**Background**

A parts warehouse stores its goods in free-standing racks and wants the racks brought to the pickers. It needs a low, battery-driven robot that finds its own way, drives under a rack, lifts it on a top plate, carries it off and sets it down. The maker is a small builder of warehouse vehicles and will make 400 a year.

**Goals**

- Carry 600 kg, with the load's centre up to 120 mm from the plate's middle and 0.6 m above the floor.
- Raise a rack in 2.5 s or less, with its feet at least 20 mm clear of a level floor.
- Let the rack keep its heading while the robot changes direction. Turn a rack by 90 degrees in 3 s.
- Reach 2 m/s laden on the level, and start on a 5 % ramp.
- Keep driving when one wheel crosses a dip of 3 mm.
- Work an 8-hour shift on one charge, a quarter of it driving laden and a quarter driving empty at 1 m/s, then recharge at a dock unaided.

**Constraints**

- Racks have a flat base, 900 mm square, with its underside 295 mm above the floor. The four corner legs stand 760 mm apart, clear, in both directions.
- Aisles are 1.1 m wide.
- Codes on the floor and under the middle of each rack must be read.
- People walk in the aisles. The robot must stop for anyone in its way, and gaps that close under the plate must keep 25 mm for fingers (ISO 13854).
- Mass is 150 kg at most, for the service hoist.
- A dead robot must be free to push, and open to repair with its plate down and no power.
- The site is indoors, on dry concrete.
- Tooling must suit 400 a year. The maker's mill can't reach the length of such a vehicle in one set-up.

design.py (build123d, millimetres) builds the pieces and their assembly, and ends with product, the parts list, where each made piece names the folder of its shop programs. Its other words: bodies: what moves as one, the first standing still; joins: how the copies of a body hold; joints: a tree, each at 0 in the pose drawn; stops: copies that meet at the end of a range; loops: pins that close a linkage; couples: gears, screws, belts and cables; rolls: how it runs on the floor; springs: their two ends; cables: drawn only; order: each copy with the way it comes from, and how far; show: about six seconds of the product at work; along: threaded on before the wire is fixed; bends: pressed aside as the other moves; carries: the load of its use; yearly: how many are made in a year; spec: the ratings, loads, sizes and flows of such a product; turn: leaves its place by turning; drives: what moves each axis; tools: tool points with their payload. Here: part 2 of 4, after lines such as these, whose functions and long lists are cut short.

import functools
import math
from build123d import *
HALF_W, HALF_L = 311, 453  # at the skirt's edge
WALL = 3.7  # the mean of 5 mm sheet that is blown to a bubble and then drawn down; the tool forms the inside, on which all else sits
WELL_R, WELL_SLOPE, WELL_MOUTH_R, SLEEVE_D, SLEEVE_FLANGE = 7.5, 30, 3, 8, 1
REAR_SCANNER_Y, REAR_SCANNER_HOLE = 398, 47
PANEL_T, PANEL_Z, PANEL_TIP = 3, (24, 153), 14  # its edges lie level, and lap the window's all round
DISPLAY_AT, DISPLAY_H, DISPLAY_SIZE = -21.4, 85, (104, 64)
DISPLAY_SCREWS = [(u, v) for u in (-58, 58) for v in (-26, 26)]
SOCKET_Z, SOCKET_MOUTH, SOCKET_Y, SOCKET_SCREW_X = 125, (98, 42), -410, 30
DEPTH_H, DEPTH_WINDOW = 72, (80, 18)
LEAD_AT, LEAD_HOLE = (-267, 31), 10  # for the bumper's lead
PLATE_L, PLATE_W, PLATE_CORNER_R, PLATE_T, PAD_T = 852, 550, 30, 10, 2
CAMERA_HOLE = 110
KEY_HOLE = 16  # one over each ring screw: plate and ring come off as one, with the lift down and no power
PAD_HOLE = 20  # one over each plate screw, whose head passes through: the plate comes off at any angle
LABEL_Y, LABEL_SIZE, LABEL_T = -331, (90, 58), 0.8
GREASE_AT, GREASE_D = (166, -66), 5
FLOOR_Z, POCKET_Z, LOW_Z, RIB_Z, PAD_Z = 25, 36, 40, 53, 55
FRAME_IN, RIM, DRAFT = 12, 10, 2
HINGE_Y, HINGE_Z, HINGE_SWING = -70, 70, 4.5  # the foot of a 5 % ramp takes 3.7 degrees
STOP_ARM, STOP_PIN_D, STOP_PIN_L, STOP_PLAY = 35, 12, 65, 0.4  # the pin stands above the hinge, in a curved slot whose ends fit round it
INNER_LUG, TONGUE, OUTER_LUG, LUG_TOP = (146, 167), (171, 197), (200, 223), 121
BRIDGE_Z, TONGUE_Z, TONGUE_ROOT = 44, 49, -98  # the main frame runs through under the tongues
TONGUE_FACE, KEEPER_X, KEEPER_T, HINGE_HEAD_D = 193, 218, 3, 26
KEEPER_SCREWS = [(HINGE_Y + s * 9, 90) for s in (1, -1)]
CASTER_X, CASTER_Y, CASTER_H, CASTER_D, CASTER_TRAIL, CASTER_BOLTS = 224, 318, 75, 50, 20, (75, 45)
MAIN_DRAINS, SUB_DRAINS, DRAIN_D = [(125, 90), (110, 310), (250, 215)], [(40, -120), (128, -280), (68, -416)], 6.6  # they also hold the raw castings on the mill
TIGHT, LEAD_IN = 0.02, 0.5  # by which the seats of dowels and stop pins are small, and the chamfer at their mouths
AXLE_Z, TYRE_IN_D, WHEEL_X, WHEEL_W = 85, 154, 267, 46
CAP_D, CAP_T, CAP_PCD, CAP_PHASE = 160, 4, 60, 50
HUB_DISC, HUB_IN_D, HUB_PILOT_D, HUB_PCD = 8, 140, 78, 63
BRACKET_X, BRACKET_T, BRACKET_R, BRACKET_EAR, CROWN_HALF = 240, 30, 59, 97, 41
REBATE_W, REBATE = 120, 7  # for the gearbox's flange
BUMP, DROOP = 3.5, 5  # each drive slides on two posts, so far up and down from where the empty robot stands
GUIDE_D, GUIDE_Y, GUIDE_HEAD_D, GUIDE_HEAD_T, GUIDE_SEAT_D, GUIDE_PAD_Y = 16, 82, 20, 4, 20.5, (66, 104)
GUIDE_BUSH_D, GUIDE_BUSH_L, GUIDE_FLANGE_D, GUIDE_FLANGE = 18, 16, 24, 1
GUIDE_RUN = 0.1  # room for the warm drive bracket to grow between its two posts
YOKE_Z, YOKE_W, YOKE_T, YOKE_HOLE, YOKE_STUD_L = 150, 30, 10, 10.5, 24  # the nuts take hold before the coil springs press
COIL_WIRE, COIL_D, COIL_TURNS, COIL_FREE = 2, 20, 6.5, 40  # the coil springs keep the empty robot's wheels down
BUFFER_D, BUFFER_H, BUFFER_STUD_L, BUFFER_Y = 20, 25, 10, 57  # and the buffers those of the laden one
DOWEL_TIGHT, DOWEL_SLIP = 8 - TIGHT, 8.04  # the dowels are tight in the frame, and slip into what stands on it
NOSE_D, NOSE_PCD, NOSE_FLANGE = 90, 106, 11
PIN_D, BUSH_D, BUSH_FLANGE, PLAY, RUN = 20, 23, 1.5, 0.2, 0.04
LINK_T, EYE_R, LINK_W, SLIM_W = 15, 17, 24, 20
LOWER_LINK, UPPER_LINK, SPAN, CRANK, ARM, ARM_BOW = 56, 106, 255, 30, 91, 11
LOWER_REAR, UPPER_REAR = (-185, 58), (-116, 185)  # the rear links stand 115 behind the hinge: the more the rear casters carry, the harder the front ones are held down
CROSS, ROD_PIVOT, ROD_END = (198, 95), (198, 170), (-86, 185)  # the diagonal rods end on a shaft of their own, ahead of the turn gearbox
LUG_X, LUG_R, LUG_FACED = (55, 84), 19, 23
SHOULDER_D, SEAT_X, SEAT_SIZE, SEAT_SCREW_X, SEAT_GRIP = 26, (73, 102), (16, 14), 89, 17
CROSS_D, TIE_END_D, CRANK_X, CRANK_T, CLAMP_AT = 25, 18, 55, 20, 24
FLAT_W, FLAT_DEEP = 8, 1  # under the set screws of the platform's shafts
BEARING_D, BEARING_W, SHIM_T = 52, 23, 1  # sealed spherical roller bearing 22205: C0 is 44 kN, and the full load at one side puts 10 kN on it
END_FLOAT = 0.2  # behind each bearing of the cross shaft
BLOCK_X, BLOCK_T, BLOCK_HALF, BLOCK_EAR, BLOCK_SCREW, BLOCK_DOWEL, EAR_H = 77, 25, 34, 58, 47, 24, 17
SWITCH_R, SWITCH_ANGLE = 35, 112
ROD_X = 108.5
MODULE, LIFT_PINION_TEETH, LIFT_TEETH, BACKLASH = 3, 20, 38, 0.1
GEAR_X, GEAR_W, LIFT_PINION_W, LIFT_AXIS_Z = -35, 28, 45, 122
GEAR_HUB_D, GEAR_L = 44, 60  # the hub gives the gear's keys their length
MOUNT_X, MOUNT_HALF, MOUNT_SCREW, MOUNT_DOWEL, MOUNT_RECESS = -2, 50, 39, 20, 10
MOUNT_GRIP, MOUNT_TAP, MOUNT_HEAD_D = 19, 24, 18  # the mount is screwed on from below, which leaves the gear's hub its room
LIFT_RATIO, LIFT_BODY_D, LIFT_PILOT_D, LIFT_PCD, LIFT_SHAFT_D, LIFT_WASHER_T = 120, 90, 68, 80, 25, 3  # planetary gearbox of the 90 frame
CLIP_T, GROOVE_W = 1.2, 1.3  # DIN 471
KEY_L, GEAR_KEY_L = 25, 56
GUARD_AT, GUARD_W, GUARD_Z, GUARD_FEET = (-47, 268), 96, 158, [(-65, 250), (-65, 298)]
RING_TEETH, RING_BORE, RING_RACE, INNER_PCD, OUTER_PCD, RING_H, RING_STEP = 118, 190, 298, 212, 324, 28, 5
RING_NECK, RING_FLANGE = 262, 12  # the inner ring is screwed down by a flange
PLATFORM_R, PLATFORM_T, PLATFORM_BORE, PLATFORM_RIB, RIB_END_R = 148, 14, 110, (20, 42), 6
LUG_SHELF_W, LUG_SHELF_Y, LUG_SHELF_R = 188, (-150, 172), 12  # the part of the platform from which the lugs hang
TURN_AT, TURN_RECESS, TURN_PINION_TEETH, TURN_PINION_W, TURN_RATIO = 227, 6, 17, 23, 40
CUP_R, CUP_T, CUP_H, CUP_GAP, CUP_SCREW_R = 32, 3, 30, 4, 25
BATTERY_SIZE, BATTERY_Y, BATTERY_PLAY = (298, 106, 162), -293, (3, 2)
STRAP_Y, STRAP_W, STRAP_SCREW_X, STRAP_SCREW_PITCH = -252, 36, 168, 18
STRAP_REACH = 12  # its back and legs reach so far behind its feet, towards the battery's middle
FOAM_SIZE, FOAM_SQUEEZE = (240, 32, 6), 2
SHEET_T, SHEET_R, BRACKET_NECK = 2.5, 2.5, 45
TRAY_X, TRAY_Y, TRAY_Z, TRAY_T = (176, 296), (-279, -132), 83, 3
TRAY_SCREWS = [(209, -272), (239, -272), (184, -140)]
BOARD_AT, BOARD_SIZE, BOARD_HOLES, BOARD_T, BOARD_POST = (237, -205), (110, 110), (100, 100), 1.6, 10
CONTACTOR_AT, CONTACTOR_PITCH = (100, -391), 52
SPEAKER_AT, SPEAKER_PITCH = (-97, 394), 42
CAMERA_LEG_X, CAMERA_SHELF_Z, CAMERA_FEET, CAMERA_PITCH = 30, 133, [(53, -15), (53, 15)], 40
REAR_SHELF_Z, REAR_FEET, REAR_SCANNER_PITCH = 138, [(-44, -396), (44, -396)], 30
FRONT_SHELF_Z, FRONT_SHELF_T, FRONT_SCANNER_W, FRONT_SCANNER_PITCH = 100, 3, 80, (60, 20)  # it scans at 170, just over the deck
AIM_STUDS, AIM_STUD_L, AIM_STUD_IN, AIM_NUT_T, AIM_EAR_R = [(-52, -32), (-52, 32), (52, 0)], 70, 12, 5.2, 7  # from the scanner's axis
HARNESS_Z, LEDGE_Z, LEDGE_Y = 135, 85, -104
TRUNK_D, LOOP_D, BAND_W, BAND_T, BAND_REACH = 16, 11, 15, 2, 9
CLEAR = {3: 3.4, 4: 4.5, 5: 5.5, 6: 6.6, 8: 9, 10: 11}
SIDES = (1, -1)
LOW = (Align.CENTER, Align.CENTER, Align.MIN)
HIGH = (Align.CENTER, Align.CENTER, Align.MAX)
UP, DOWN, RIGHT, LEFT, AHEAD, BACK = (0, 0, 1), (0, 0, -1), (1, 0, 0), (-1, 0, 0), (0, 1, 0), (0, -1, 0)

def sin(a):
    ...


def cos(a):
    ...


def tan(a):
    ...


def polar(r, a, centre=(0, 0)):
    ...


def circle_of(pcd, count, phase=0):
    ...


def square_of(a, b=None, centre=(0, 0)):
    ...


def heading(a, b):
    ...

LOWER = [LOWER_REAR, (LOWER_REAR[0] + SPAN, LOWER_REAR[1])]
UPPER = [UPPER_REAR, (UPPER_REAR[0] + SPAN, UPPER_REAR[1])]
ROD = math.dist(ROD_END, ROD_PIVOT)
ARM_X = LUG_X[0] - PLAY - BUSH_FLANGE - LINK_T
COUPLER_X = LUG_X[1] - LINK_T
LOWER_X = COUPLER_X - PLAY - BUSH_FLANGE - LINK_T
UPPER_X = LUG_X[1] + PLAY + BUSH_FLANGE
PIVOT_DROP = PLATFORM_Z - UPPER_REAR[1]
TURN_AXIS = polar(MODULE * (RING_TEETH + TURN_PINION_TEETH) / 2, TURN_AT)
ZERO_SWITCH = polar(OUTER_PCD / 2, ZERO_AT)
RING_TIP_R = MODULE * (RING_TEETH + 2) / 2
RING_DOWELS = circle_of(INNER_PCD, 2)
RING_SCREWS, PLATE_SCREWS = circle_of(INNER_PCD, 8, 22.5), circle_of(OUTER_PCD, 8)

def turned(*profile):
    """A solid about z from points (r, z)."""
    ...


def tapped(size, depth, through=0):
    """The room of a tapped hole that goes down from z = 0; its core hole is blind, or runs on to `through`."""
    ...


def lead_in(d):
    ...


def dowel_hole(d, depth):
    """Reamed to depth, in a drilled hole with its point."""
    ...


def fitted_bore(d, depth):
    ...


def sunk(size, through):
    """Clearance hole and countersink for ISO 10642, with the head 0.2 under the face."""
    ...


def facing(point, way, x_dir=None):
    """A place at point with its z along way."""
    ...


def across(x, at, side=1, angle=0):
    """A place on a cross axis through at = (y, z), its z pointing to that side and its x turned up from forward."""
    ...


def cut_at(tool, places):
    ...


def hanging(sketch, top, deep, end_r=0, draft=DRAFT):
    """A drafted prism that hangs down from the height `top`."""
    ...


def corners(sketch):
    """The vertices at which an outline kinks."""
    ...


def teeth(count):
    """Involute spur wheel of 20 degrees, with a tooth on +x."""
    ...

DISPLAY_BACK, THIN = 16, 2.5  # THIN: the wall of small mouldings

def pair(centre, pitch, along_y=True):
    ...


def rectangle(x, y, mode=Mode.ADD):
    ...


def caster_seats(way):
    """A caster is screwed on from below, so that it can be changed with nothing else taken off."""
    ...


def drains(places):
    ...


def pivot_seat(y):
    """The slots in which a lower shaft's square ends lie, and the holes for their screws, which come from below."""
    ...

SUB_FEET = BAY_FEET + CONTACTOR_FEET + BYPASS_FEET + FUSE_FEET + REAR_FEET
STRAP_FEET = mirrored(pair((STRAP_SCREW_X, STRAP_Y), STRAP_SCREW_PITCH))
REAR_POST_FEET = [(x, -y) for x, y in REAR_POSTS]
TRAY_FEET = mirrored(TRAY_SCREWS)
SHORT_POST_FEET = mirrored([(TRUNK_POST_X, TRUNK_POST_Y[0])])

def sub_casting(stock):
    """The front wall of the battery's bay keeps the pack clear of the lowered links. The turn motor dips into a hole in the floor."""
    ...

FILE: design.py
def make_sub_frame():
    with BuildPart() as part:
        add(sub_casting(0))
        cut_at(tapped(6, 14, 31), [(*p, PAD_Z) for p in STRAP_FEET + REAR_POST_FEET])
        cut_at(tapped(4, 10), [(*p, LOW_Z) for p in SUB_FEET])
        with Locations((0, LEDGE_Y, LEDGE_Z)):
            Box(2 * HALF_W, 28, 10, align=(Align.CENTER, Align.MAX, Align.MIN), mode=Mode.SUBTRACT)
        with Locations((0, TRAY_Y[0] - 1, TRAY_Z)):
            Box(2 * HALF_W, 40, 10, align=(Align.CENTER, Align.MIN, Align.MIN), mode=Mode.SUBTRACT)
        with Locations(*[(s * sum(TONGUE) / 2, TONGUE_ROOT + 1, TONGUE_Z) for s in SIDES]):
            Box(40, 60, 30, align=(Align.CENTER, Align.MIN, Align.MAX), mode=Mode.SUBTRACT)
        cut_at(tapped(5, 13), [(*p, TRAY_Z) for p in TRAY_FEET])
        cut_at(tapped(6, 14), [(*p, LEDGE_Z) for p in SHORT_POST_FEET])
        pivot_seat(LOWER[0][0])
        caster_seats(-1)
        drains(SUB_DRAINS)
        cut_at(turned((0, 5), (16, 5), (16, 0), *lead_in(BUSH_D), (BUSH_D / 2, -25), (0, -25)), [across(s * TONGUE_FACE, (HINGE_Y, HINGE_Z), s) for s in SIDES])
        with BuildSketch(Plane.YZ):
            add(stop_slot())
        extrude(amount=TONGUE[1], both=True, mode=Mode.SUBTRACT)
    return part.part


def stop_slot():
    half = HINGE_SWING - math.degrees(STOP_PLAY / 2 / STOP_ARM)
    with BuildSketch() as slot:
        SlotArc(Edge.make_three_point_arc(*[polar(STOP_ARM, 90 + a, (HINGE_Y, HINGE_Z)) for a in (half, 0, -half)]), STOP_PIN_D + STOP_PLAY)
    return slot.sketch


def hinge_pin_profile():
    shoulder, end = TONGUE_FACE + BUSH_FLANGE + PLAY - KEEPER_X, INNER_LUG[0] - KEEPER_X
    head, shank = (HINGE_HEAD_D - RUN) / 2, (PIN_D - RUN) / 2
    return [(0, -0.1), (head - 0.5, -0.1), (head, -0.6), (head, shoulder + 0.5), (head - 0.5, shoulder), (shank, shoulder), (shank, end + 1), (shank - 1, end), (0, end)]


def make_hinge_pin():
    return turned(*hinge_pin_profile())


def make_keeper():
    with BuildPart() as part:
        with BuildSketch():
            with Locations((0, STOP_ARM / 2)):
                RectangleRounded(32, STOP_ARM + 16, 4)
            with Locations(*[(y - HINGE_Y, z - HINGE_Z) for y, z in KEEPER_SCREWS]):
                Circle(CLEAR[5] / 2, mode=Mode.SUBTRACT)
        extrude(amount=KEEPER_T)
    return part.part


# ================================================================ wheels: z is the axle, outward
def eared(half, ear, centre):
    """The foot of an upright plate that is screwed to the frame, with the origin on its bore."""
    rectangle((-ear, ear), (PAD_Z - centre, PAD_Z - centre + EAR_H))
    rectangle((-half, half), (PAD_Z - centre, 0))


def foot_holes(screws, dowel, centre, thick, tap=0):
    """The screws pass through the ears, or come from below into holes that are tapped `tap` deep."""
    cut_at(tapped(10, tap) if tap else Cylinder(CLEAR[10] / 2, EAR_H, align=HIGH, mode=Mode.PRIVATE), [facing((s * x, PAD_Z - centre, thick / 2), BACK) for x in screws for s in SIDES])
    cut_at(dowel_hole(DOWEL_SLIP, 9), [facing((s * dowel, PAD_Z - centre, thick / 2), BACK) for s in SIDES])


NOSE_SCREWS = circle_of(NOSE_PCD, 8, 22.5)
EAR_Z = (PAD_Z + DROOP + GUIDE_FLANGE, YOKE_Z - BUFFER_H)  # underside and top of the drive bracket's ears
COIL_Z, GUIDE_PRESS = EAR_Z[1] + GUIDE_FLANGE, GUIDE_D + 0.03


@functools.cache
def drive_bracket_outline():
    with BuildSketch() as outline:
        Circle(BRACKET_R)
        rectangle((-BRACKET_EAR, BRACKET_EAR), (0, AXLE_Z), Mode.SUBTRACT)
        rectangle((-BRACKET_EAR, BRACKET_EAR), [z - AXLE_Z for z in EAR_Z])
        rectangle((-CROWN_HALF, CROWN_HALF), (0, YOKE_Z - BUMP - AXLE_Z))
        fillet([v for v in corners(outline) if abs(v.X) < BRACKET_R], 5)
    return outline.sketch


def make_drive_bracket():
    """z points to the middle of the robot. Its travel ends with the crown on the yoke, and with the lower bushes on the frame's pads."""
    sole, top = (z - AXLE_Z for z in EAR_Z)
    with BuildPart() as part:
        extrude(drive_bracket_outline(), amount=BRACKET_T)
        with Locations((0, 0, BRACKET_T)):
            Box(REBATE_W, 2 * AXLE_Z, REBATE, align=HIGH, mode=Mode.SUBTRACT)
            Hole(NOSE_D / 2)
            with Locations(*NOSE_SCREWS):
                Hole(5 / 2)
        cut_at(fitted_bore(GUIDE_BUSH_D, (top - sole) / 2), [facing((s * GUIDE_Y, y, BRACKET_T / 2), way) for s in SIDES for y, way in ((sole, BACK), (top, AHEAD))])
        cut_at(tapped(6, BUFFER_STUD_L + 2), [facing((s * BUFFER_Y, top, (BRACKET_T - REBATE) / 2), AHEAD) for s in SIDES])
    return part.part


def guide_post_profile():
    head, seat, shank = GUIDE_HEAD_D / 2, GUIDE_PRESS / 2, (GUIDE_D - GUIDE_RUN) / 2
    foot, shoulder = PAD_Z - FLOOR_Z, YOKE_Z - FLOOR_Z
    return [(0, 0), (head, 0), (head, GUIDE_HEAD_T - LEAD_IN), (head - LEAD_IN, GUIDE_HEAD_T), (seat, GUIDE_HEAD_T), (seat, foot), (shank, foot),
            (shank, shoulder - LEAD_IN), (shank - LEAD_IN, shoulder), (10 / 2, shoulder), *shaft_end(shoulder + YOKE_STUD_L, 10)]


def make_guide_post():
    """Pressed into the main frame from below, which hangs on its head. Its tip is threaded M10."""
    return turned(*guide_post_profile())


def make_yoke():
    """Joins the two posts of a drive; coil springs and buffers press against it from below."""
    with BuildPart() as part:
        with BuildSketch():
            SlotCenterToCenter(2 * GUIDE_Y, YOKE_W)
            with GridLocations(2 * GUIDE_Y, 0, 2, 1):
                Circle(YOKE_HOLE / 2, mode=Mode.SUBTRACT)
        extrude(amount=YOKE_T)
    return part.part


HUB_SCREWS, CAP_SCREWS = circle_of(HUB_PCD, 6, CAP_PHASE + 30), circle_of(CAP_PCD, 6, CAP_PHASE)


def make_wheel_hub():
    seat = WHEEL_W - HUB_DISC
    with BuildPart() as part:
        add(turned((0, WHEEL_W), (TYRE_IN_D / 2, WHEEL_W), (TYRE_IN_D / 2, 0), (HUB_IN_D / 2, 0), (HUB_IN_D / 2, seat - 2), (HUB_PILOT_D / 2 + 0.5, seat - 2), (HUB_PILOT_D / 2, seat - 1.5), (HUB_PILOT_D / 2, seat), (0, seat)))
        with Locations((0, 0, WHEEL_W)):
            Hole(20)
            cut_at(sunk(6, HUB_DISC), HUB_SCREWS)
            with Locations(*CAP_SCREWS):
                Hole(4 / 2)
    return part.part


def make_tyre():
    with BuildPart() as part:
        Cylinder(AXLE_Z, WHEEL_W, align=LOW)
        fillet(part.edges().filter_by(GeomType.CIRCLE), 3)
        Cylinder(TYRE_IN_D / 2, WHEEL_W, align=LOW, mode=Mode.SUBTRACT)
    return part.part


def make_hub_cap():
    with BuildPart() as part:
        Cylinder(CAP_D / 2, CAP_T, align=LOW)
        chamfer(part.edges().sort_by(Axis.Z)[-1], 2)
        cut_at(sunk(4, CAP_T), [(*p, CAP_T) for p in CAP_SCREWS])
    return part.part


# ================================================================ lift
@functools.cache
def link_outline(length, bow=0, eye=EYE_R, wide=LINK_W):
    with BuildSketch() as outline:
        if bow:
            SlotArc(Edge.make_three_point_arc((0, 0), (length / 2, bow), (length, 0)), wide)
        else:
            rectangle((0, length), (-wide / 2, wide / 2))
        with Locations((0, 0), (length, 0)):
            Circle(eye)
        fillet(corners(outline), 8)
    return outline.sketch


def link(length, bore=BUSH_D, **shape):
    with BuildPart() as part:
        extrude(link_outline(length, **shape), amount=LINK_T)
        with Locations((0, 0, LINK_T), (length, 0, LINK_T)):
            CounterSinkHole(bore / 2, bore / 2 + 0.4, counter_sink_angle=90)
    return part.part


def make_lower_link():
    return link(LOWER_LINK)


def make_upper_link():
    return link(UPPER_LINK)


def make_diagonal_rod():
    return link(ROD)


def make_swing_arm():
    """Bowed, to pass the cross shaft when the lift is down."""
    return link(ARM, bow=ARM_BOW, eye=EYE_R - 0.5, wide=SLIM_W)


def make_coupler():
    with BuildPart() as part:
        add(link(SPAN, PIN_D, wide=SLIM_W))
        with Locations(*[facing((x, 0, LINK_T / 2), AHEAD) for x in (0, SPAN)]):
            Cylinder(6 / 2, EYE_R + 1, align=LOW, mode=Mode.SUBTRACT)
    return part.part


def groove(z, d=PIN_D, deep=0.5):
    """A circlip's groove from z upward, to DIN 471."""
    r, floor = (d - RUN) / 2, d / 2 - deep
    return [(r, z), (floor, z), (floor, z + GROOVE_W), (r, z + GROOVE_W)]


def shaft_end(z, d=PIN_D - RUN):
    return [(d / 2, z - 1), (d / 2 - 1, z), (0, z)]


def symmetric(half):
    return [(r, -z) for r, z in half[::-1]] + half


SHOULDER = [(SHOULDER_D / 2, LOWER_X - PLAY), ((PIN_D - RUN) / 2, LOWER_X - PLAY)]
LOWER_CLIP, UPPER_CLIP, ROD_CLIP = COUPLER_X, UPPER_X + LINK_T + PLAY, ROD_X + LINK_T + PLAY
TIE_CLIP, SHORT_CLIP = ARM_X - PLAY - GROOVE_W, BLOCK_X - 0.1 - GROOVE_W
GEAR_CLIPS = (GEAR_X - 0.1 - GROOVE_W, GEAR_X + GEAR_L + 0.1)
BEARING_X = CRANK_X + CRANK_T + SHIM_T
CROSS_END, BEARING_SEAT = BEARING_X + BEARING_W + 1, BEARING_X + BEARING_W + END_FLOAT - BLOCK_X
TIE_PRESS = TIE_END_D + 0.03

SHAFTS = {
    "lower": symmetric(SHOULDER + groove(LOWER_CLIP) + [((PIN_D - RUN) / 2, SEAT_X[1]), (0, SEAT_X[1])]),
    "knee": symmetric(SHOULDER + groove(UPPER_CLIP) + shaft_end(105)),
    "upper": symmetric(groove(UPPER_CLIP) + shaft_end(105)),
    "rod": symmetric(groove(ROD_CLIP) + shaft_end(128)),
    "tie": symmetric(groove(TIE_CLIP) + [((PIN_D - RUN) / 2, CRANK_X), (TIE_PRESS / 2, CRANK_X)] + shaft_end(CRANK_X + CRANK_T - 0.5, TIE_PRESS)),
    "cross": [(r, -z) for r, z in shaft_end(CROSS_END, CROSS_D)[::-1]] + [p for z in GEAR_CLIPS for p in groove(z, CROSS_D + RUN, 0.57)] + shaft_end(CROSS_END, CROSS_D),
    "short": [(r, 2 * BLOCK_X - z) for r, z in shaft_end(BLOCK_X + 4.5)[::-1]] + groove(SHORT_CLIP)
    + [(r, z) for z, rs in ((BLOCK_X + BLOCK_T, (PIN_D - RUN, 28)), (ROD_X - BUSH_FLANGE - PLAY, (28, PIN_D - RUN))) for r in (rs[0] / 2, rs[1] / 2)] + groove(ROD_CLIP) + shaft_end(128),
}
# Each key's middle, length and side. The gear has two, and so has each crank beside its clamp: a load that stands to one side puts nearly all the torque through one crank
CROSS_KEYS = [(GEAR_X + GEAR_L / 2, GEAR_KEY_L, s) for s in SIDES] + [(s * (CRANK_X + CRANK_T - KEY_L / 2), KEY_L, way) for way in SIDES for s in SIDES]


def make_lower_shaft():
    with BuildPart() as part:
        add(turned(*SHAFTS["lower"]))
        for s in SIDES:
            with BuildSketch(Plane.XY.offset(s * SEAT_X[0])):
                Circle(PIN_D)
                Rectangle(*SEAT_SIZE, mode=Mode.SUBTRACT)
            extrude(amount=s * 40, mode=Mode.SUBTRACT)
            with Locations(facing((0, 0, s * SEAT_SCREW_X), AHEAD)):
                Cylinder(8 / 2, PIN_D, mode=Mode.SUBTRACT)
    return part.part


def make_knee_shaft():
    return turned(*SHAFTS["knee"])


def platform_shaft(kind):
    """The platform's set screws drop into two flats on its +x side, which place it and keep it from turning."""
    with BuildPart() as part:
        add(turned(*SHAFTS[kind]))
        with Locations(*[(PIN_D / 2 - FLAT_DEEP, 0, s * LUG_MID) for s in SIDES]):
            Box(2 * FLAT_DEEP, PIN_D, FLAT_W, align=(Align.MIN, Align.CENTER, Align.CENTER), mode=Mode.SUBTRACT)
    return part.part


def make_upper_shaft():
    return platform_shaft("upper")


def make_rod_shaft():
    return platform_shaft("rod")


def make_tie_shaft():
    return turned(*SHAFTS["tie"])


def make_short_shaft():
    return turned(*SHAFTS["short"])


def key_seat(d, width, deep, middle, length, side=1):
    """DIN 6885 seat on the +y or the -y side of a shaft along z."""
    with BuildSketch(Plane(origin=(0, side * (d / 2 - deep), middle), x_dir=UP, z_dir=(0, side, 0))) as seat:
        SlotOverall(length, width)
    extrude(seat.sketch, amount=deep + 1, mode=Mode.SUBTRACT)


def make_cross_shaft():
    with BuildPart() as part:
        add(turned(*SHAFTS["cross"]))
        for middle, length, s in CROSS_KEYS:
            key_seat(CROSS_D, 8, 4, middle, length, s)
    return part.part


KEYWAYS = {25: (8, 15.8), 14: (5, 9.3)}  # DIN 6885: width, and its floor from the axis


def keyed_bore(d, sides=(1,)):
    Circle(d / 2, mode=Mode.SUBTRACT)
    for s in sides:
        rectangle((-KEYWAYS[d][0] / 2, KEYWAYS[d][0] / 2), (0, s * KEYWAYS[d][1]), Mode.SUBTRACT)


CRANK_HALF, CRANK_TAIL, SLIT, CLAMP_SEAT = 22, 39, 2, 12


@functools.cache
def crank_outline():
    with BuildSketch() as outline:
        with BuildLine():
            tail = -math.sqrt(CRANK_TAIL**2 - CRANK_HALF**2)
            Polyline((tail, -CRANK_HALF), (8, -CRANK_HALF), polar(EYE_R, -75, (CRANK, 0)))
            ThreePointArc(*[polar(EYE_R, a, (CRANK, 0)) for a in (-75, 0, 75)])
            Polyline(polar(EYE_R, 75, (CRANK, 0)), (8, CRANK_HALF), (tail, CRANK_HALF))
            ThreePointArc((tail, CRANK_HALF), (-CRANK_TAIL, 0), (tail, -CRANK_HALF))
        make_face()
    return outline.sketch


def make_crank():
    with BuildPart() as part:
        with BuildSketch():
            add(crank_outline())
            keyed_bore(CROSS_D, SIDES)
            with Locations((CRANK, 0)):
                Circle(TIE_END_D / 2, mode=Mode.SUBTRACT)
            rectangle((-CRANK_TAIL - 1, 0), (-SLIT / 2, SLIT / 2), Mode.SUBTRACT)
        extrude(amount=CRANK_T)
        with Locations(facing((-CLAMP_AT, CRANK_HALF, CRANK_T / 2), AHEAD)):
            CounterBoreHole(CLEAR[8] / 2, 7, CRANK_HALF - CLAMP_SEAT, CRANK_HALF)
            Hole(8 / 2)
    return part.part


NOTCH_R, NOTCH_ANGLE = 11.5, 2.5 * 360 / LIFT_TEETH


@functools.cache
def gear_notch():
    """Lets the tie shaft through the gear, and ends in two tooth gaps."""
    mouth = polar(MODULE * LIFT_TEETH / 2 + 12, NOTCH_ANGLE)
    knee = polar(40, NOTCH_ANGLE)
    with BuildSketch() as notch:
        Polygon((CRANK - NOTCH_R, -8), (knee[0], -knee[1]), (mouth[0], -mouth[1]), mouth, knee, (CRANK - NOTCH_R, 8), align=None)
        fillet(notch.vertices().group_by(Axis.X)[0], 9)
    return notch.sketch


def wheel(count, bore, width, keys=(1,)):
    with BuildPart() as part:
        with BuildSketch():
            add(teeth(count))
            keyed_bore(bore, keys)
        extrude(amount=width)
    return part.part


def make_lift_gear():
    with BuildPart() as part:
        add(wheel(LIFT_TEETH, CROSS_D, GEAR_W, SIDES))
        with BuildSketch(Plane.XY.offset(GEAR_W)):
            Circle(GEAR_HUB_D / 2)
            keyed_bore(CROSS_D, SIDES)
        extrude(amount=GEAR_L - GEAR_W)
        extrude(gear_notch(), amount=GEAR_L, dir=UP, mode=Mode.SUBTRACT)
    return part.part


def make_lift_pinion():
    return wheel(LIFT_PINION_TEETH, LIFT_SHAFT_D, LIFT_PINION_W)


def make_turn_pinion():
    return wheel(TURN_PINION_TEETH, 14, TURN_PINION_W)


ROD_RISE, SWITCH_AT = ROD_PIVOT[1] - CROSS[1], polar(SWITCH_R, 180 - SWITCH_ANGLE)


@functools.cache
def block_outline():
    with BuildSketch() as outline:
        eared(BLOCK_HALF, BLOCK_EAR, CROSS[1])
        Polygon((-BLOCK_HALF, 0), (BLOCK_HALF, 0), (BLOCK_HALF, 36), polar(20, 20, (0, ROD_RISE)), polar(20, 160, (0, ROD_RISE)), (-BLOCK_HALF, 36), align=None)
        with Locations((0, ROD_RISE)):
            Circle(20)
        fillet([v for v in outline.vertices() if abs(abs(v.X) - BLOCK_HALF) < 0.01 and abs(v.Y - PAD_Z + CROSS[1] - EAR_H) < 0.01], 3)
    return outline.sketch


def make_bearing_block():
    """z points to the middle of the robot; one piece serves both sides, so the left switch lies as far ahead of the shaft as the right one behind it."""
    with BuildPart() as part:
        extrude(block_outline(), amount=BLOCK_T)
        with Locations((0, 0, BLOCK_T)):
            CounterBoreHole(45 / 2, BEARING_D / 2, BEARING_SEAT)  # bearing 22205, H7: its outer ring slides
            with Locations((0, ROD_RISE)):
                Hole(PIN_D / 2)
            with Locations(SWITCH_AT):
                Hole(8 / 2)
        foot_holes([BLOCK_SCREW], BLOCK_DOWEL, CROSS[1], BLOCK_T)
    return part.part


MOUNT_SCREWS = circle_of(LIFT_PCD, 4, 45)


@functools.cache
def mount_outline():
    with BuildSketch() as outline:
        Circle(MOUNT_HALF)
        rectangle((-MOUNT_HALF, MOUNT_HALF), (PAD_Z - LIFT_AXIS_Z, 0))
    return outline.sketch


def make_lift_motor_mount():
    with BuildPart() as part:
        extrude(mount_outline(), amount=BLOCK_T)
        with Locations((0, 0, BLOCK_T)):
            CounterBoreHole(LIFT_PILOT_D / 2, (LIFT_BODY_D + 1) / 2, MOUNT_RECESS)
            with Locations(*MOUNT_SCREWS):
                Hole(CLEAR[6] / 2)
        foot_holes([MOUNT_SCREW], MOUNT_DOWEL, LIFT_AXIS_Z, BLOCK_T, MOUNT_TAP)
    return part.part


# ================================================================ platform and top plate
TURN_BOLTS, CUP_BOLTS = circle_of(52, 4, 45), [polar(CUP_SCREW_R, a) for a in (180, 270)]
TURN_SCREWS, CUP_SCREWS = ([(TURN_AXIS[0] + x, TURN_AXIS[1] + y) for x, y in bolts] for bolts in (TURN_BOLTS, CUP_BOLTS))
CLAMP_HOLES, CLAMP_HEAD = square_of(76, 136), (18, 5)  # they hold the casting on the mill
LUG_MID = sum(LUG_X) / 2
PLATFORM_BORES = [(UPPER[0][0], BACK), (UPPER[1][0], AHEAD), (ROD_END[0], DOWN)]  # each shaft's y, and the side of its set screws
# Each lug's middle, and how far its bores lie apart: the rear ones carry the rod shaft too
LUGS = [(s * LUG_MID, (a + b) / 2, b - a) for a, b in ((UPPER[0][0], ROD_END[0]), (UPPER[1][0], UPPER[1][0])) for s in SIDES]


@functools.cache
def platform_outline():
    with BuildSketch() as outline:
        Circle(PLATFORM_R)
        with Locations((0, sum(LUG_SHELF_Y) / 2)):
            RectangleRounded(LUG_SHELF_W, LUG_SHELF_Y[1] - LUG_SHELF_Y[0], LUG_SHELF_R)
        for at, r in ((TURN_AXIS, CUP_R + CUP_T), (ZERO_SWITCH, 12)):
            with Locations(Pos(at[0] * 0.8, at[1] * 0.8) * Rot(0, 0, heading((0, 0), at))):
                SlotCenterToCenter(0.4 * math.hypot(*at), 2 * r)
        fillet(corners(outline), 8)
    return outline.sketch


@functools.cache
def platform_lug(apart):
    high, wide = PIVOT_DROP + LUG_R - PLATFORM_T + 1, LUG_X[1] - LUG_X[0] + 8
    flank = [(LUG_R * cos(9), -PIVOT_DROP - LUG_R * sin(9)), (LUG_R / cos(9) + (high - LUG_R) * tan(9), 1 - PLATFORM_T)]
    with BuildPart() as lug:
        with BuildSketch(Plane.YZ):
            Polygon(*[(s * (y + apart / 2), z) for s in SIDES for y, z in flank[::s]], align=None)
            with Locations((0, -PIVOT_DROP)):
                SlotCenterToCenter(apart, 2 * LUG_R) if apart else Circle(LUG_R)
        extrude(amount=wide, both=True)
        with BuildSketch(Plane.XZ):
            with Locations((0, 1 - PLATFORM_T)):
                Trapezoid(wide, high + 1, 90 - 1.5, rotation=180, align=(Align.CENTER, Align.MIN))
        extrude(amount=40 + apart, both=True, mode=Mode.INTERSECT)
    return lug.part


def platform_casting(stock):
    """The ring's seat is z = 0."""
    root, ribs = PLATFORM_RIB[0] / 2, [(s * LUG_MID, UPPER_REAR[0], -PLATFORM_T) for s in SIDES]
    with BuildPart() as rib:
        with BuildSketch(Plane.XZ) as section:
            Trapezoid(*PLATFORM_RIB, 90 - DRAFT, rotation=180, align=(Align.CENTER, Align.MIN))
            fillet(section.vertices().group_by(Axis.Y)[0], 3)
        extrude(amount=-SPAN)
    with BuildPart() as rib_root:
        with BuildSketch(Plane.XZ) as section:
            Trapezoid(2 * root, 4, 90 - DRAFT, rotation=180, align=(Align.CENTER, Align.MIN))
            rectangle((-root - 3.5, root + 3.5), (0, 1))
            fillet([v for v in section.vertices() if abs(v.Y) < 0.5 and abs(v.X) < root + 1], 3)
        extrude(amount=-SPAN)
    with BuildPart() as part:
        for x, y, apart in LUGS:
            with Locations((x, y)):
                add(platform_lug(apart))
        with Locations(*ribs):
            add(rib.part)
        fillet([edge for edge in part.edges(Select.NEW) if edge.center().Z < -PLATFORM_T - 1], RIB_END_R)  # where the ribs run into the lugs
        with Locations(*ribs):
            add(rib_root.part)
        add(hanging(platform_outline(), 0, PLATFORM_T))
        if stock:
            extrude(platform_outline().face(), amount=stock, taper=DRAFT)
        cut_at(turned((0, stock), (PLATFORM_BORE / 2 + stock * tan(DRAFT), stock), *([(PLATFORM_BORE / 2, 0)] if stock else []), (PLATFORM_BORE / 2 + PLATFORM_T * tan(DRAFT), -PLATFORM_T), (0, -PLATFORM_T)), [(0, 0)])
    return part.part


def make_platform():
    with BuildPart() as part:
        add(platform_casting(0))
        for x, y, apart in LUGS:
            with Locations(*[(x + s * (LUG_X[1] - LUG_MID + 4), y, LUG_FACED - PIVOT_DROP) for s in SIDES]):
                Box(8, 70 + apart, 60, align=HIGH, mode=Mode.SUBTRACT)
        for y, way in PLATFORM_BORES:
            with Locations(across(0, (y, -PIVOT_DROP))):
                Cylinder(PIN_D / 2, 200, mode=Mode.SUBTRACT)
            with Locations(*[facing((s * LUG_MID, y, -PIVOT_DROP), way) for s in SIDES]):
                Cylinder(6 / 2, LUG_R + 3, align=LOW, mode=Mode.SUBTRACT)
        r, deep = CLAMP_HEAD[0] / 2, CLAMP_HEAD[1]
        cut_at(turned((0, 0), (r, 0), (r, -deep), (0, -deep - r / tan(59))), CLAMP_HOLES)
        with Locations((*TURN_AXIS, TURN_RECESS - PLATFORM_T)):
            Cylinder(62 / 2, PLATFORM_T, align=HIGH, mode=Mode.SUBTRACT)
        cut_at(fitted_bore(DOWEL_TIGHT, PLATFORM_T + 0.5), RING_DOWELS)
        for places, d in ((RING_SCREWS + [ZERO_SWITCH], 8), (CUP_SCREWS, 4), (TURN_SCREWS, CLEAR[5]), (CLAMP_HOLES, CLEAR[6]), ([TURN_AXIS], 40)):
            with Locations(*places):
                Cylinder(d / 2, PLATFORM_T + 0.5, align=HIGH, mode=Mode.SUBTRACT)
    return part.part


def make_pinion_guard():
    """A cup round the turn pinion, which ends too near the ring's teeth for a fingertip to enter."""
    with BuildPart() as part:
        add(turned((14, 0), (CUP_R + CUP_T, 0), (CUP_R + CUP_T, CUP_H), (CUP_R, CUP_H), (CUP_R, CUP_T), (14, CUP_T)))
        with Locations((-TURN_AXIS[0], -TURN_AXIS[1])):
            Cylinder(RING_TIP_R + CUP_GAP, CUP_H, align=LOW, mode=Mode.SUBTRACT)
        with Locations(*TURN_BOLTS):
            Cylinder(10.5 / 2, CUP_T, align=LOW, mode=Mode.SUBTRACT)
        cut_at(sunk(4, CUP_T), [(*p, CUP_T) for p in CUP_BOLTS])
    return part.part


@functools.cache
def plate_outline():
    with BuildSketch() as outline:
        Circle(PLATE_L / 2)
        Rectangle(PLATE_W, PLATE_L + 1, mode=Mode.INTERSECT)
        fillet(corners(outline), PLATE_CORNER_R)
        Circle(CAMERA_HOLE / 2, mode=Mode.SUBTRACT)
        with Locations(*RING_SCREWS):
            Circle(KEY_HOLE / 2, mode=Mode.SUBTRACT)
    return outline.sketch


def make_top_plate():
    with BuildPart() as part:
        extrude(plate_outline(), amount=PLATE_T)
        with Locations((*GREASE_AT, PLATE_T)):
            Hole(GREASE_D / 2)
        cut_at(sunk(8, PLATE_T), [(*p, PLATE_T) for p in PLATE_SCREWS])
    return part.part


def make_pad():
    with BuildPart() as part:
        with BuildSketch():
            add(plate_outline())
            with Locations((0, LABEL_Y)):
                RectangleRounded(*LABEL_SIZE, 3, mode=Mode.SUBTRACT)
            with Locations(GREASE_AT):
                Circle(GREASE_D / 2, mode=Mode.SUBTRACT)
            with Locations(*PLATE_SCREWS):
                Circle(PAD_HOLE / 2, mode=Mode.SUBTRACT)
        extrude(amount=PAD_T)
    return part.part


def make_rating_plate():
    with BuildPart() as part:
        with BuildSketch():
            RectangleRounded(LABEL_SIZE[0] - 4, LABEL_SIZE[1] - 4, 2)
        extrude(amount=LABEL_T)
    return part.part


# ================================================================ sheet brackets
def folded(path, width):
    """Sheet along a centre line (x, z), with round bends, `width` wide in y."""
    with BuildPart() as part:
        with BuildSketch(Plane.XZ):
            with BuildLine():
                FilletPolyline(*path, radius=SHEET_R + SHEET_T / 2)
            trace(line_width=SHEET_T)
        extrude(amount=width / 2, both=True)
    return part.part


def bracket(foot, shelf, height, width, foot_holes, shelf_holes, shelf_w=None, leg_holes=(), leg_window=None):
    """A leg on x = 0 to SHEET_T, with a foot toward +x and a shelf to x = shelf; the shelf's underside is at height."""
    mid = SHEET_T / 2
    with BuildPart() as part:
        add(folded([(foot, mid), (mid, mid), (mid, height + mid), (shelf, height + mid)], width))
        if shelf_w:
            with Locations(*[(0, s * (shelf_w + width) / 2, height - BRACKET_NECK) for s in SIDES]):
                Box(200, width, 60, align=LOW, mode=Mode.SUBTRACT)
        for holes, z in ((foot_holes, mid), (shelf_holes, height + mid)):
            for x, y, d in holes:
                with Locations((x, y, z)):
                    Cylinder(d / 2, 2 * SHEET_T, mode=Mode.SUBTRACT)
        with BuildSketch(Plane.YZ):
            for y, z, d in leg_holes:
                with Locations((y, z)):
                    Circle(d / 2)
            if leg_window:
                with Locations(leg_window[:2]):
                    RectangleRounded(*leg_window[2:], 2)
        extrude(amount=SHEET_T, mode=Mode.SUBTRACT)
    return part.part


REAR_SHELF = pair((-REAR_SCANNER_Y - SOCKET_Y + 5, 0), REAR_SCANNER_PITCH)
BRACKETS = {
    "camera": dict(foot=32, shelf=-CAMERA_LEG_X - 26, height=CAMERA_SHELF_Z - LOW_Z, width=50, foot_holes=[(x - CAMERA_LEG_X, y, CLEAR[4]) for x, y in CAMERA_FEET],
                   shelf_holes=[(*p, CLEAR[4]) for p in square_of(CAMERA_PITCH, centre=(-CAMERA_LEG_X, 0))], leg_holes=[(0, 30, 20)]),
    "rear": dict(foot=28, shelf=37, height=REAR_SHELF_Z - LOW_Z, width=104, shelf_w=74, foot_holes=[(y - SOCKET_Y, x, CLEAR[4]) for x, y in REAR_FEET] + [(*p, 9) for p in REAR_SHELF],
                 shelf_holes=[(*p, CLEAR[3]) for p in REAR_SHELF],
                 leg_holes=[(s * SOCKET_SCREW_X, SOCKET_Z - LOW_Z, 4) for s in SIDES], leg_window=(0, SOCKET_Z - LOW_Z, 36, 12)),
    "guard": dict(foot=28, shelf=GUARD_AT[0] - MOUNT_X + 2, height=GUARD_Z - PAD_Z, width=GUARD_W, foot_holes=[(GUARD_AT[0] - x, GUARD_AT[1] - y, CLEAR[6]) for x, y in GUARD_FEET], shelf_holes=[],
                  leg_holes=[(13, 66, 6)]),
}


def make_camera_bracket():
    return bracket(**BRACKETS["camera"])


def make_socket_bracket():
    return bracket(**BRACKETS["rear"])


def make_scanner_bracket():
    """A flat plate between nuts on three studs, by which the scanner is aimed: a sixth of a turn of one nut tilts it by 0.1 to 0.15 degree."""
    with BuildPart() as part:
        with BuildSketch() as outline:
            RectangleRounded(FRONT_SCANNER_W, FRONT_SCANNER_W, 6)
            for x, y in AIM_STUDS:
                with Locations((0.75 * x, y)):
                    SlotCenterToCenter(abs(x) / 2, 2 * AIM_EAR_R)
            for places, size in ((AIM_STUDS, 6), (square_of(*FRONT_SCANNER_PITCH), 4)):
                with Locations(*places):
                    Circle(CLEAR[size] / 2, mode=Mode.SUBTRACT)
        extrude(amount=FRONT_SHELF_T)
    return part.part


def make_gear_guard():
    """Covers the lift's mesh from above and from the left, with a hole for the grease nozzle; the motor's mount closes the right. The cranks need their room, and stay open."""
    return bracket(**BRACKETS["guard"])


STRAP_IN, STRAP_TOE, STRAP_NECK = BATTERY_SIZE[0] / 2 + 2, STRAP_SCREW_X + 7, 15
STRAP_H = LOW_Z + BATTERY_SIZE[2] + FOAM_SIZE[2] - FOAM_SQUEEZE - PAD_Z


def make_battery_strap():
    mid = SHEET_T / 2
    half = [(STRAP_IN + mid, STRAP_H + mid), (STRAP_IN + mid, mid), (STRAP_TOE, mid)]
    with BuildPart() as part:
        with Locations((0, -STRAP_REACH / 2)):
            add(folded([(-x, z) for x, z in half[::-1]] + half, STRAP_W + STRAP_REACH))
        with Locations((0, -STRAP_W / 2)):
            Box(3 * STRAP_TOE, STRAP_W, STRAP_NECK, align=(Align.CENTER, Align.MAX, Align.MIN), mode=Mode.SUBTRACT)
        with Locations(*[(x, y - STRAP_Y) for x, y in STRAP_FEET]):
            Cylinder(CLEAR[6] / 2, 10, mode=Mode.SUBTRACT)
    return part.part


BOARD_FEET = square_of(*BOARD_HOLES, BOARD_AT)


def tray_outline():
    with BuildSketch() as outline:
        with Locations((sum(TRAY_X) / 2, sum(TRAY_Y) / 2)):
            RectangleRounded(TRAY_X[1] - TRAY_X[0], TRAY_Y[1] - TRAY_Y[0], 6)
        with Locations(BOARD_AT):
            RectangleRounded(60, 70, 8, mode=Mode.SUBTRACT)
        with Locations(*TRAY_SCREWS):
            Circle(CLEAR[5] / 2, mode=Mode.SUBTRACT)
    return outline.sketch


def make_tray():
    """One piece for both sides: the left one lies turned over."""
    with BuildPart() as part:
        extrude(tray_outline(), amount=TRAY_T)
        with Locations(*BOARD_FEET):
            Hole(3 / 2)
    return part.part


def make_io_board():
    with BuildPart() as part:
        with BuildSketch():
            Rectangle(*BOARD_SIZE)
            with Locations(*square_of(*BOARD_HOLES)):
                Circle(1.6, mode=Mode.SUBTRACT)
        extrude(amount=BOARD_T)
    return part.part


# ================================================================ bought parts
CAP_HEADS = {3: 5.5, 4: 7, 5: 8.5, 6: 10, 8: 13, 10: 16}
BUTTON_HEADS = {5: (9.5, 2.75), 6: (10.5, 3.3), 8: (14, 4.4)}
HEX_KEYS = {3: 2.5, 4: 3, 5: 4, 6: 5, 8: 6, 10: 8}


def hexagon(flats, z0, z1, mode=Mode.ADD):
    with BuildSketch(Plane.XY.offset(z0)) as section:
        RegularPolygon(flats / 2, 6, major_radius=False)
    extrude(section.sketch, amount=z1 - z0, mode=mode)


def disc(d, z0, z1, at=(0, 0), mode=Mode.ADD):
    with Locations((*at, z0)):
        Cylinder(d / 2, z1 - z0, align=LOW, mode=mode)


def block(w, l, z0, z1, at=(0, 0), radius=0, mode=Mode.ADD):
    with BuildSketch(Plane.XY.offset(z0)) as section:
        with Locations(at):
            RectangleRounded(w, l, radius) if radius else Rectangle(w, l)
    extrude(section.sketch, amount=z1 - z0, mode=mode)


@functools.cache
def screw(name):
    """ISO 4762, 7380, 10642 and 4026 screws, and tapping screws, by their names."""
    kind, size = name.split()[:2]
    d, length = (float(v) for v in size.lstrip("M").split("x"))
    r = d / 2
    if kind == "TAPPING":
        return turned((0, -length), (0.35, -length), (r, 0.8 * d - length), (r, 0), (0.95 * d, 0), (0.95 * d, 0.48 * d), (0.64 * d, 0.83 * d), (0, 0.83 * d))
    tip = [(0, -length), (r - 0.5, -length), (r, 0.5 - length)]
    if kind == "ISO4762":
        head, key = [(r, 0), (CAP_HEADS[d] / 2, 0), (CAP_HEADS[d] / 2, 0.9 * d), (0.45 * CAP_HEADS[d], d), (0, d)], HEX_KEYS[d]
    elif kind == "ISO7380":
        wide, high = BUTTON_HEADS[d]
        head, key = [(r, 0), (wide / 2, 0), (wide / 2, 0.15 * high), (0.45 * wide, 0.4 * high), (0.38 * d, high), (0, high)], 0.6 * d
    elif kind == "ISO10642":
        head, key = [(r, -0.62 * d), (1.12 * d, 0), (0, 0)], 0.6 * d
    else:
        head, key = [(r, 0), (0, 0)], d / 2
    with BuildPart() as part:
        add(turned(*tip, *head))
        hexagon(key, head[-1][1] - 0.4 * d, head[-1][1], Mode.SUBTRACT)
    return part.part


def ring(bore, outside, thick):
    return turned((bore / 2, 0), (outside / 2, 0), (outside / 2, thick), (bore / 2, thick))


def dowel(d, length):
    return turned((0, 0), (0.4 * d, 0), (d / 2, 0.1 * d), (d / 2, length - 0.1 * d), (0.4 * d, length), (0, length))


def stud(d, length):
    return turned((0, -length), (d / 2 - 0.6, -length), (d / 2, 0.6 - length), (d / 2, 0), (0, 0))


def nut(d, flats, thick):
    with BuildPart() as part:
        hexagon(flats, 0, thick)
        disc(d, 0, thick, mode=Mode.SUBTRACT)
    return part.part


def standoff(size, flats, length, stud, deep):
    with BuildPart() as part:
        hexagon(flats, 0, length)
        disc(size, -stud, 0)
        disc(size, length - deep, length, mode=Mode.SUBTRACT)
    return part.part


def bush(length):
    return turned((PIN_D / 2, -BUSH_FLANGE), (15, -BUSH_FLANGE), (15, 0), (BUSH_D / 2, 0), (BUSH_D / 2, length), (PIN_D / 2, length))


def guide_bush():
    bore, outside, flange = GUIDE_D / 2, GUIDE_BUSH_D / 2, GUIDE_FLANGE_D / 2
    return turned((bore, -GUIDE_FLANGE), (flange, -GUIDE_FLANGE), (flange, 0), (outside, 0), (outside, GUIDE_BUSH_L), (bore, GUIDE_BUSH_L))


def coil_spring():
    """At its fitted length, with ground ends; the closed end coils have the pitch of the rest."""
    fitted = YOKE_Z - COIL_Z
    with BuildPart() as part:
        with BuildLine():
            way = Helix(fitted / COIL_TURNS, fitted, COIL_D / 2)
        with BuildSketch(Plane(origin=way @ 0, z_dir=way % 0)):
            Circle(COIL_WIRE / 2)
        sweep(is_frenet=True)
        Cylinder(COIL_D, fitted, align=LOW, mode=Mode.INTERSECT)
    return part.part


def load_buffer():
    with BuildPart() as part:
        disc(BUFFER_D, 0, BUFFER_H)
        add(stud(6, BUFFER_STUD_L))
    return part.part


def sleeve():
    top = WALL + SLEEVE_FLANGE
    return turned((3.15, 0), (SLEEVE_D / 2, 0), (SLEEVE_D / 2, WALL), (7, WALL), (7, top), (3.15, top))


def foam_strip():
    with BuildPart() as part:
        Box(*FOAM_SIZE, align=HIGH)
    return part.part


def cable_clamp(d):
    """DIN 3016: the origin is under the screw's hole, the loop lies toward +x and the cables run along y."""
    loop = (d / 2 + BAND_REACH, d / 2 + BAND_T)
    with BuildPart() as part:
        with BuildSketch(Plane.XZ):
            rectangle((-7, loop[0]), (0, BAND_T))
            with Locations(loop):
                Circle(d / 2 + BAND_T + 0.2)
                Circle(d / 2, mode=Mode.SUBTRACT)
        extrude(amount=BAND_W / 2, both=True)
        disc(6.4, 0, BAND_T, mode=Mode.SUBTRACT)
    return part.part


def grommet():
    return turned((4, -1.5), (7, -1.5), (7, 0), (LEAD_HOLE / 2, 0), (LEAD_HOLE / 2, 3.4), (4, 3.4))


def circlip(groove_d):
    with BuildPart() as part:
        with BuildSketch():
            with Locations((-0.5, 0)):
                Circle(groove_d / 2 + 2.2)
            with Locations((groove_d / 2 + 1.5, 0)):
                Rectangle(5, 9)
                Rectangle(8, 2, mode=Mode.SUBTRACT)
            Circle(groove_d / 2, mode=Mode.SUBTRACT)
        extrude(amount=CLIP_T)
    return part.part


def key(d, length, high):
    """DIN 6885 A, lying in its seat on the +y side of a shaft along z."""
    with BuildPart() as part:
        with BuildSketch(Plane(origin=(0, d / 2 - KEY_SEATS[d], 0), x_dir=UP, z_dir=AHEAD)):
            SlotOverall(length, KEYWAYS[d][0])
        extrude(amount=high)
    return part.part


KEY_SEATS = {25: 4, 14: 3}
SERVOS = {  # flange, length, pilot, bolt circle, shaft and its length, where the plug sits
    "wheel": (80, 122, 70, 90, 19, 35, 72), "lift": (60, 125, 50, 70, 14, 30, 70), "turn": (60, 96, 50, 70, 14, 30, 24)}
SERVO_FLANGE = 7


def servo_rotor(kind, gap=0):
    side, length, _, _, shaft, out, _ = SERVOS[kind]
    r, core = shaft / 2 + gap, side * 0.27 + gap
    return turned((0, out), (r, out), (r, gap - 14), (core, gap - 14), (core, -0.55 * length - gap), (r, -0.55 * length - gap), (r, 12 - length - gap), (0, 12 - length - gap))

def servo_case(kind):
    """Flange, stator, brake and encoder cap; the plug is on +y."""
    side, length, pilot, pcd, _, _, plug = SERVOS[kind]
    with BuildPart() as part:
        block(side, side, -SERVO_FLANGE, 0, radius=side / 10)
        with BuildSketch(Plane.XY.offset(-SERVO_FLANGE)):
            Rectangle(side, side)
            with Locations(*square_of(side)):
                Rectangle(2 * (side / 2 - pcd / 2 * cos(45) + 6), 2 * (side / 2 - pcd / 2 * cos(45) + 6), mode=Mode.SUBTRACT)
        extrude(amount=SERVO_FLANGE + 18 - length)
        disc(side - 10, -length, 18 - length)
        disc(pilot - RUN, 0, 3)
        block(20, 10, -plug - 12, -plug + 12, (0, side / 2 + 5))
        for at in circle_of(pcd, 4, 45):
            disc(CLEAR[5], -SERVO_FLANGE, 0, at, Mode.SUBTRACT)
        add(servo_rotor(kind, 0.05), mode=Mode.SUBTRACT)
    return part.part


GEARBOXES = {  # body, length, pilot, bolt circle, screw, shaft, its collar and its end, the end's screw
    "lift": (LIFT_BODY_D, 120, LIFT_PILOT_D, LIFT_PCD, 6, LIFT_SHAFT_D, 5, LIFT_PINION_W, 8),
    "turn": (60, 66, 40, 52, 5, 14, PLATFORM_T - TURN_RECESS + RING_STEP - 1, TURN_PINION_W, 5)}
NOSE_LONG = WHEEL_X + WHEEL_W - HUB_DISC - BRACKET_X


def hub_screw(kind):
    return facing((SERVOS[kind][4] / 2 + 4.5, 3, 16), AHEAD)


def gearbox_sun(kind, gap=0):
    """The input: a clamping hub for the motor's shaft, with the sun wheel. Its origin is the motor's flange."""
    shaft, out = SERVOS[kind][4:6]
    r, hub, collar = shaft / 2, shaft / 2 + 6 + gap, shaft / 2 + 10 + gap
    bore = [(0, 0), (r + 1, 0), (r + 1, 5 - gap)] if gap else [(0, out + 1), (r, out + 1), (r, 5)]
    with BuildPart() as part:
        add(turned(*bore, (collar, 5 - gap), (collar, 22 + gap), (hub, 22 + gap), (hub, out + 4 + gap), (6 + gap, out + 4 + gap), (6 + gap, out + 11 + gap), (0, out + 11 + gap)))
        if not gap:
            block(collar, 1.5, 0, out, (collar / 2 + 1, 0), mode=Mode.SUBTRACT)
            cut_at(turned((0, 20), (3.75, 20), (3.75, 0), (CLEAR[4] / 2, 0), (CLEAR[4] / 2, -3), (2, -3), (2, -20), (0, -20)), [hub_screw(kind)])
    return part.part


def gearbox_output(kind, gap=0):
    """Planet carrier and output shaft or flange; the origin is the face that is screwed down."""
    if kind == "wheel":
        back, face = SERVOS[kind][5] + 11.1 - NOSE_FLANGE, NOSE_LONG - 9
        profile = [(0, back - gap), (36 + gap, back - gap), (36 + gap, back + 9 + gap), (28 + gap, back + 9 + gap), (28 + gap, face), ((HUB_PILOT_D - RUN) / 2, face), ((HUB_PILOT_D - RUN) / 2, NOSE_LONG), (0, NOSE_LONG)]
        with BuildPart() as part:
            add(turned(*profile))
            for at in [] if gap else HUB_SCREWS:
                disc(6, face, NOSE_LONG, at, Mode.SUBTRACT)
        return part.part
    body, length, _, _, _, shaft, collar, wide, end = GEARBOXES[kind]
    back, r = SERVOS[kind][5] + 11.1 - length, shaft / 2
    with BuildPart() as part:
        add(turned((0, back - gap), (0.3 * body + gap, back - gap), (0.3 * body + gap, gap - 14), (r + 2.5 + gap, gap - 14), (r + 2.5 + gap, collar), (r, collar), (r, collar + wide - 0.5), (0, collar + wide - 0.5)))
        if not gap:
            key_seat(shaft, KEYWAYS[shaft][0], KEY_SEATS[shaft], collar + wide / 2, wide - 5)
            disc(end, collar + wide - 13.5, collar + wide, mode=Mode.SUBTRACT)
    return part.part


def gearbox_case(kind):
    side, _, pilot, pcd = SERVOS[kind][:4]
    with BuildPart() as part:
        if kind == "wheel":
            length = NOSE_FLANGE
            disc(118, -length, 0)
            disc(NOSE_D - RUN, 0, NOSE_LONG - 9.5)
            for at in NOSE_SCREWS:
                disc(CLEAR[5], -length, 0, at, Mode.SUBTRACT)
        else:
            body, length, nose, bolts, size = GEARBOXES[kind][:5]
            disc(body, max(20 - length, -62), 0)  # the last stage; those before it are smaller
            disc(min(body, side + 10), 20 - length, 0)
            block(side, side, -length, 20 - length, radius=side / 10)
            disc(nose - RUN, 0, 3)
            for at in circle_of(bolts, 4, 45):
                disc(size, -12, 0, at, Mode.SUBTRACT)
        disc(pilot, -length, 3.5 - length, mode=Mode.SUBTRACT)
        for at in circle_of(pcd, 4, 45):
            disc(5, -length, 10.5 - length, at, Mode.SUBTRACT)
        cut_at(gearbox_sun(kind, 0.05), [(0, 0, -length)])
        cut_at(turned((0, 0), (4, 0), (4, 60), (0, 60)), [Pos(0, 0, -length) * hub_screw(kind)])
        add(gearbox_output(kind, 0.05), mode=Mode.SUBTRACT)
    return part.part


CASTER_AXLE, CASTER_PLATE_T = (-CASTER_TRAIL, CASTER_D / 2 - CASTER_H), 8


def caster_head(gap=0):
    return turned((0, -9 + gap), (22 + gap, -9 + gap), (22 + gap, -13 - gap), (18 + gap, -13 - gap), (18 + gap, -17), (0, -17))


def caster_plate():
    with BuildPart() as part:
        block(*[v + 20 for v in CASTER_BOLTS], -CASTER_PLATE_T, 0, radius=10)
        disc(56, -16, -CASTER_PLATE_T)
        add(caster_head(0.05), mode=Mode.SUBTRACT)
        for at in square_of(*CASTER_BOLTS):
            disc(CLEAR[8], -CASTER_PLATE_T, 0, at, Mode.SUBTRACT)
    return part.part


def caster_fork():
    with BuildPart() as part:
        add(caster_head())
        disc(60, -22, -16.5)
        with BuildSketch(Plane.YZ):
            Polygon((-24, -21), (CASTER_AXLE[0] - 13, CASTER_AXLE[1]), (CASTER_AXLE[0] + 11, CASTER_AXLE[1] - 6), (20, -21), align=None)
            with Locations(CASTER_AXLE):
                Circle(13)
                Circle(6.05, mode=Mode.SUBTRACT)
        extrude(amount=5.9, both=True)
    return part.part


def caster_wheels():
    return turned(*symmetric([(6, 6), (CASTER_D / 2 - 2, 6), (CASTER_D / 2, 8), (CASTER_D / 2, 24), (CASTER_D / 2 - 2, 26), (0, 26)]))


def ring_race(gap):
    r = RING_RACE / 2 + gap
    return [(r, 10), (r + 5, 16), (r, 22)]


def slewing_inner():
    r = RING_RACE / 2
    with BuildPart() as part:
        add(turned((RING_BORE / 2, 0), (r - 2, 0), (r, 2), *ring_race(0), (r, RING_H), (RING_NECK / 2, RING_H), (RING_NECK / 2, RING_FLANGE), (RING_BORE / 2, RING_FLANGE)))
        with BuildSketch():
            with Locations(*RING_SCREWS):
                Circle(CLEAR[8] / 2)
            with Locations(RING_DOWELS[0]):
                Circle(DOWEL_SLIP / 2)
            with Locations(RING_DOWELS[1]):  # the second dowel only clocks the ring
                SlotCenterToCenter(2, DOWEL_SLIP)
        extrude(amount=RING_FLANGE, mode=Mode.SUBTRACT)
    return part.part


def slewing_outer():
    r, top = RING_RACE / 2 + 0.1, RING_STEP + RING_H
    with BuildPart() as part:
        with BuildSketch(Plane.XY.offset(RING_STEP)):
            add(teeth(RING_TEETH))
        extrude(amount=TURN_PINION_W - 2)
        disc(OUTER_PCD + 18, RING_STEP + 1, top)
        add(turned((0, 0), (r, 0), *ring_race(0.1), (r, top), (0, top)), mode=Mode.SUBTRACT)
        with Locations(*[(*p, top) for p in PLATE_SCREWS]):
            Hole(8 / 2, 20)
        disc(12, 0, RING_STEP + 4, ZERO_SWITCH, Mode.SUBTRACT)  # the zero mark
    return part.part


def boxed(base, body, feet, plugs, fins=0, hole=CLEAR[4]):
    """An electric unit on a base plate 2 thick; plugs (x, y, width, length) stand 8 above it."""
    with BuildPart() as part:
        block(*base, 0, 2, radius=3)
        block(*body[:2], 2, body[2], radius=2)
        for k in range(fins):
            block(6, body[1] + 2, 8 + k * 8, 12 + k * 8, (body[0] / 2, 0), mode=Mode.SUBTRACT)
        for x, y, w, l in plugs:
            block(w, l, body[2], body[2] + 8, (x, y))
        for at in feet:
            disc(hole, 0, 2, at, Mode.SUBTRACT)
    return part.part


def contactor():
    with BuildPart() as part:
        block(36, CONTACTOR_PITCH + 10, 0, 2, radius=4)
        disc(42, 2, 54)
        block(3, 36, 54, 64)
        for at in pair((0, 0), 22, False):
            disc(8, 54, 64, at)
        for at in pair((0, 0), CONTACTOR_PITCH):
            disc(CLEAR[4], 0, 2, at, Mode.SUBTRACT)
    return part.part


def speaker():
    with BuildPart() as part:
        block(52, 52, 0, 2, radius=5)
        add(turned((0, 2), (24, 2), (14, 13), (14, 24), (0, 24)))
        add(turned((0, 0), (22, 0), (6, 9), (0, 9)), mode=Mode.SUBTRACT)
        for at in square_of(SPEAKER_PITCH):
            disc(CLEAR[4], 0, 2, at, Mode.SUBTRACT)
    return part.part


def battery():
    w, l, h = BATTERY_SIZE
    with BuildPart() as part:
        block(w, l, 0, h, radius=8)
        fillet(part.edges().group_by(Axis.Z)[-1], 7)
        block(w + 2, l + 2, h - 21, h - 20, mode=Mode.SUBTRACT)
        block(w - 2, l - 2, h - 21, h - 20, radius=7)
        block(60, 9, 72, 98, (30, -l / 2 - 4.5))
        for s in SIDES:  # a grip for four fingers in each end
            block(44, 84, h - 54, h - 26, (s * w / 2, 0), 6, Mode.SUBTRACT)
            block(16, 84, h - 26, h - 12, (s * (w / 2 - 14), 0), 6, Mode.SUBTRACT)
    return part.part


def code_camera(hole):
    with BuildPart() as part:
        block(50, 50, 0, 6, radius=4)
        add(turned((0, 6), (20, 6), (20, 32), (22, 32), (22, 40), (12, 40), (10, 36), (7, 36), (7, 41), (0, 41)))
        block(14, 8, 10, 22, (0, 22))
        for at in square_of(CAMERA_PITCH):
            disc(hole, 0, 6, at, Mode.SUBTRACT)
    return part.part


def rear_scanner():
    with BuildPart() as part:
        block(44, 44, 0, 19, radius=3)
        add(turned((0, 19), (18.5, 19), (17.5, 37), (16.5, 40), (14.5, 41), (7.5, 41), (7.5, 40.5), (0, 40.5)))
        for at in pair((0, 5), REAR_SCANNER_PITCH, False):
            disc(3, 0, 8, at, Mode.SUBTRACT)
    return part.part


def front_scanner():
    """It scans 67 above its base."""
    with BuildPart() as part:
        block(FRONT_SCANNER_W, FRONT_SCANNER_W, 0, 50, radius=6)
        add(turned((0, 50), (38, 50), (38, 54), (30, 56), (36, 82), (36, 92), (33, 95), (0, 95)))
        for at in square_of(*FRONT_SCANNER_PITCH):
            disc(4, 0, 8, at, Mode.SUBTRACT)
    return part.part


def depth_camera():
    with BuildPart() as part:
        block(*DEPTH_WINDOW, -PANEL_T - 0.1, 0, radius=4)
        block(92, 26, -20, -PANEL_T - 0.1, radius=6)
    return part.part


def display():
    back = -DISPLAY_BACK - 3
    with BuildPart() as part:
        block(*DISPLAY_SIZE, back, -3, radius=1.5)
        block(DISPLAY_SIZE[0] + 20, DISPLAY_SIZE[1] + 8, back - 2, back, radius=3)
        block(80, 44, back - 9, back - 2)
        for at in DISPLAY_SCREWS:
            disc(3.2, back - 2, back, at, Mode.SUBTRACT)
    return part.part
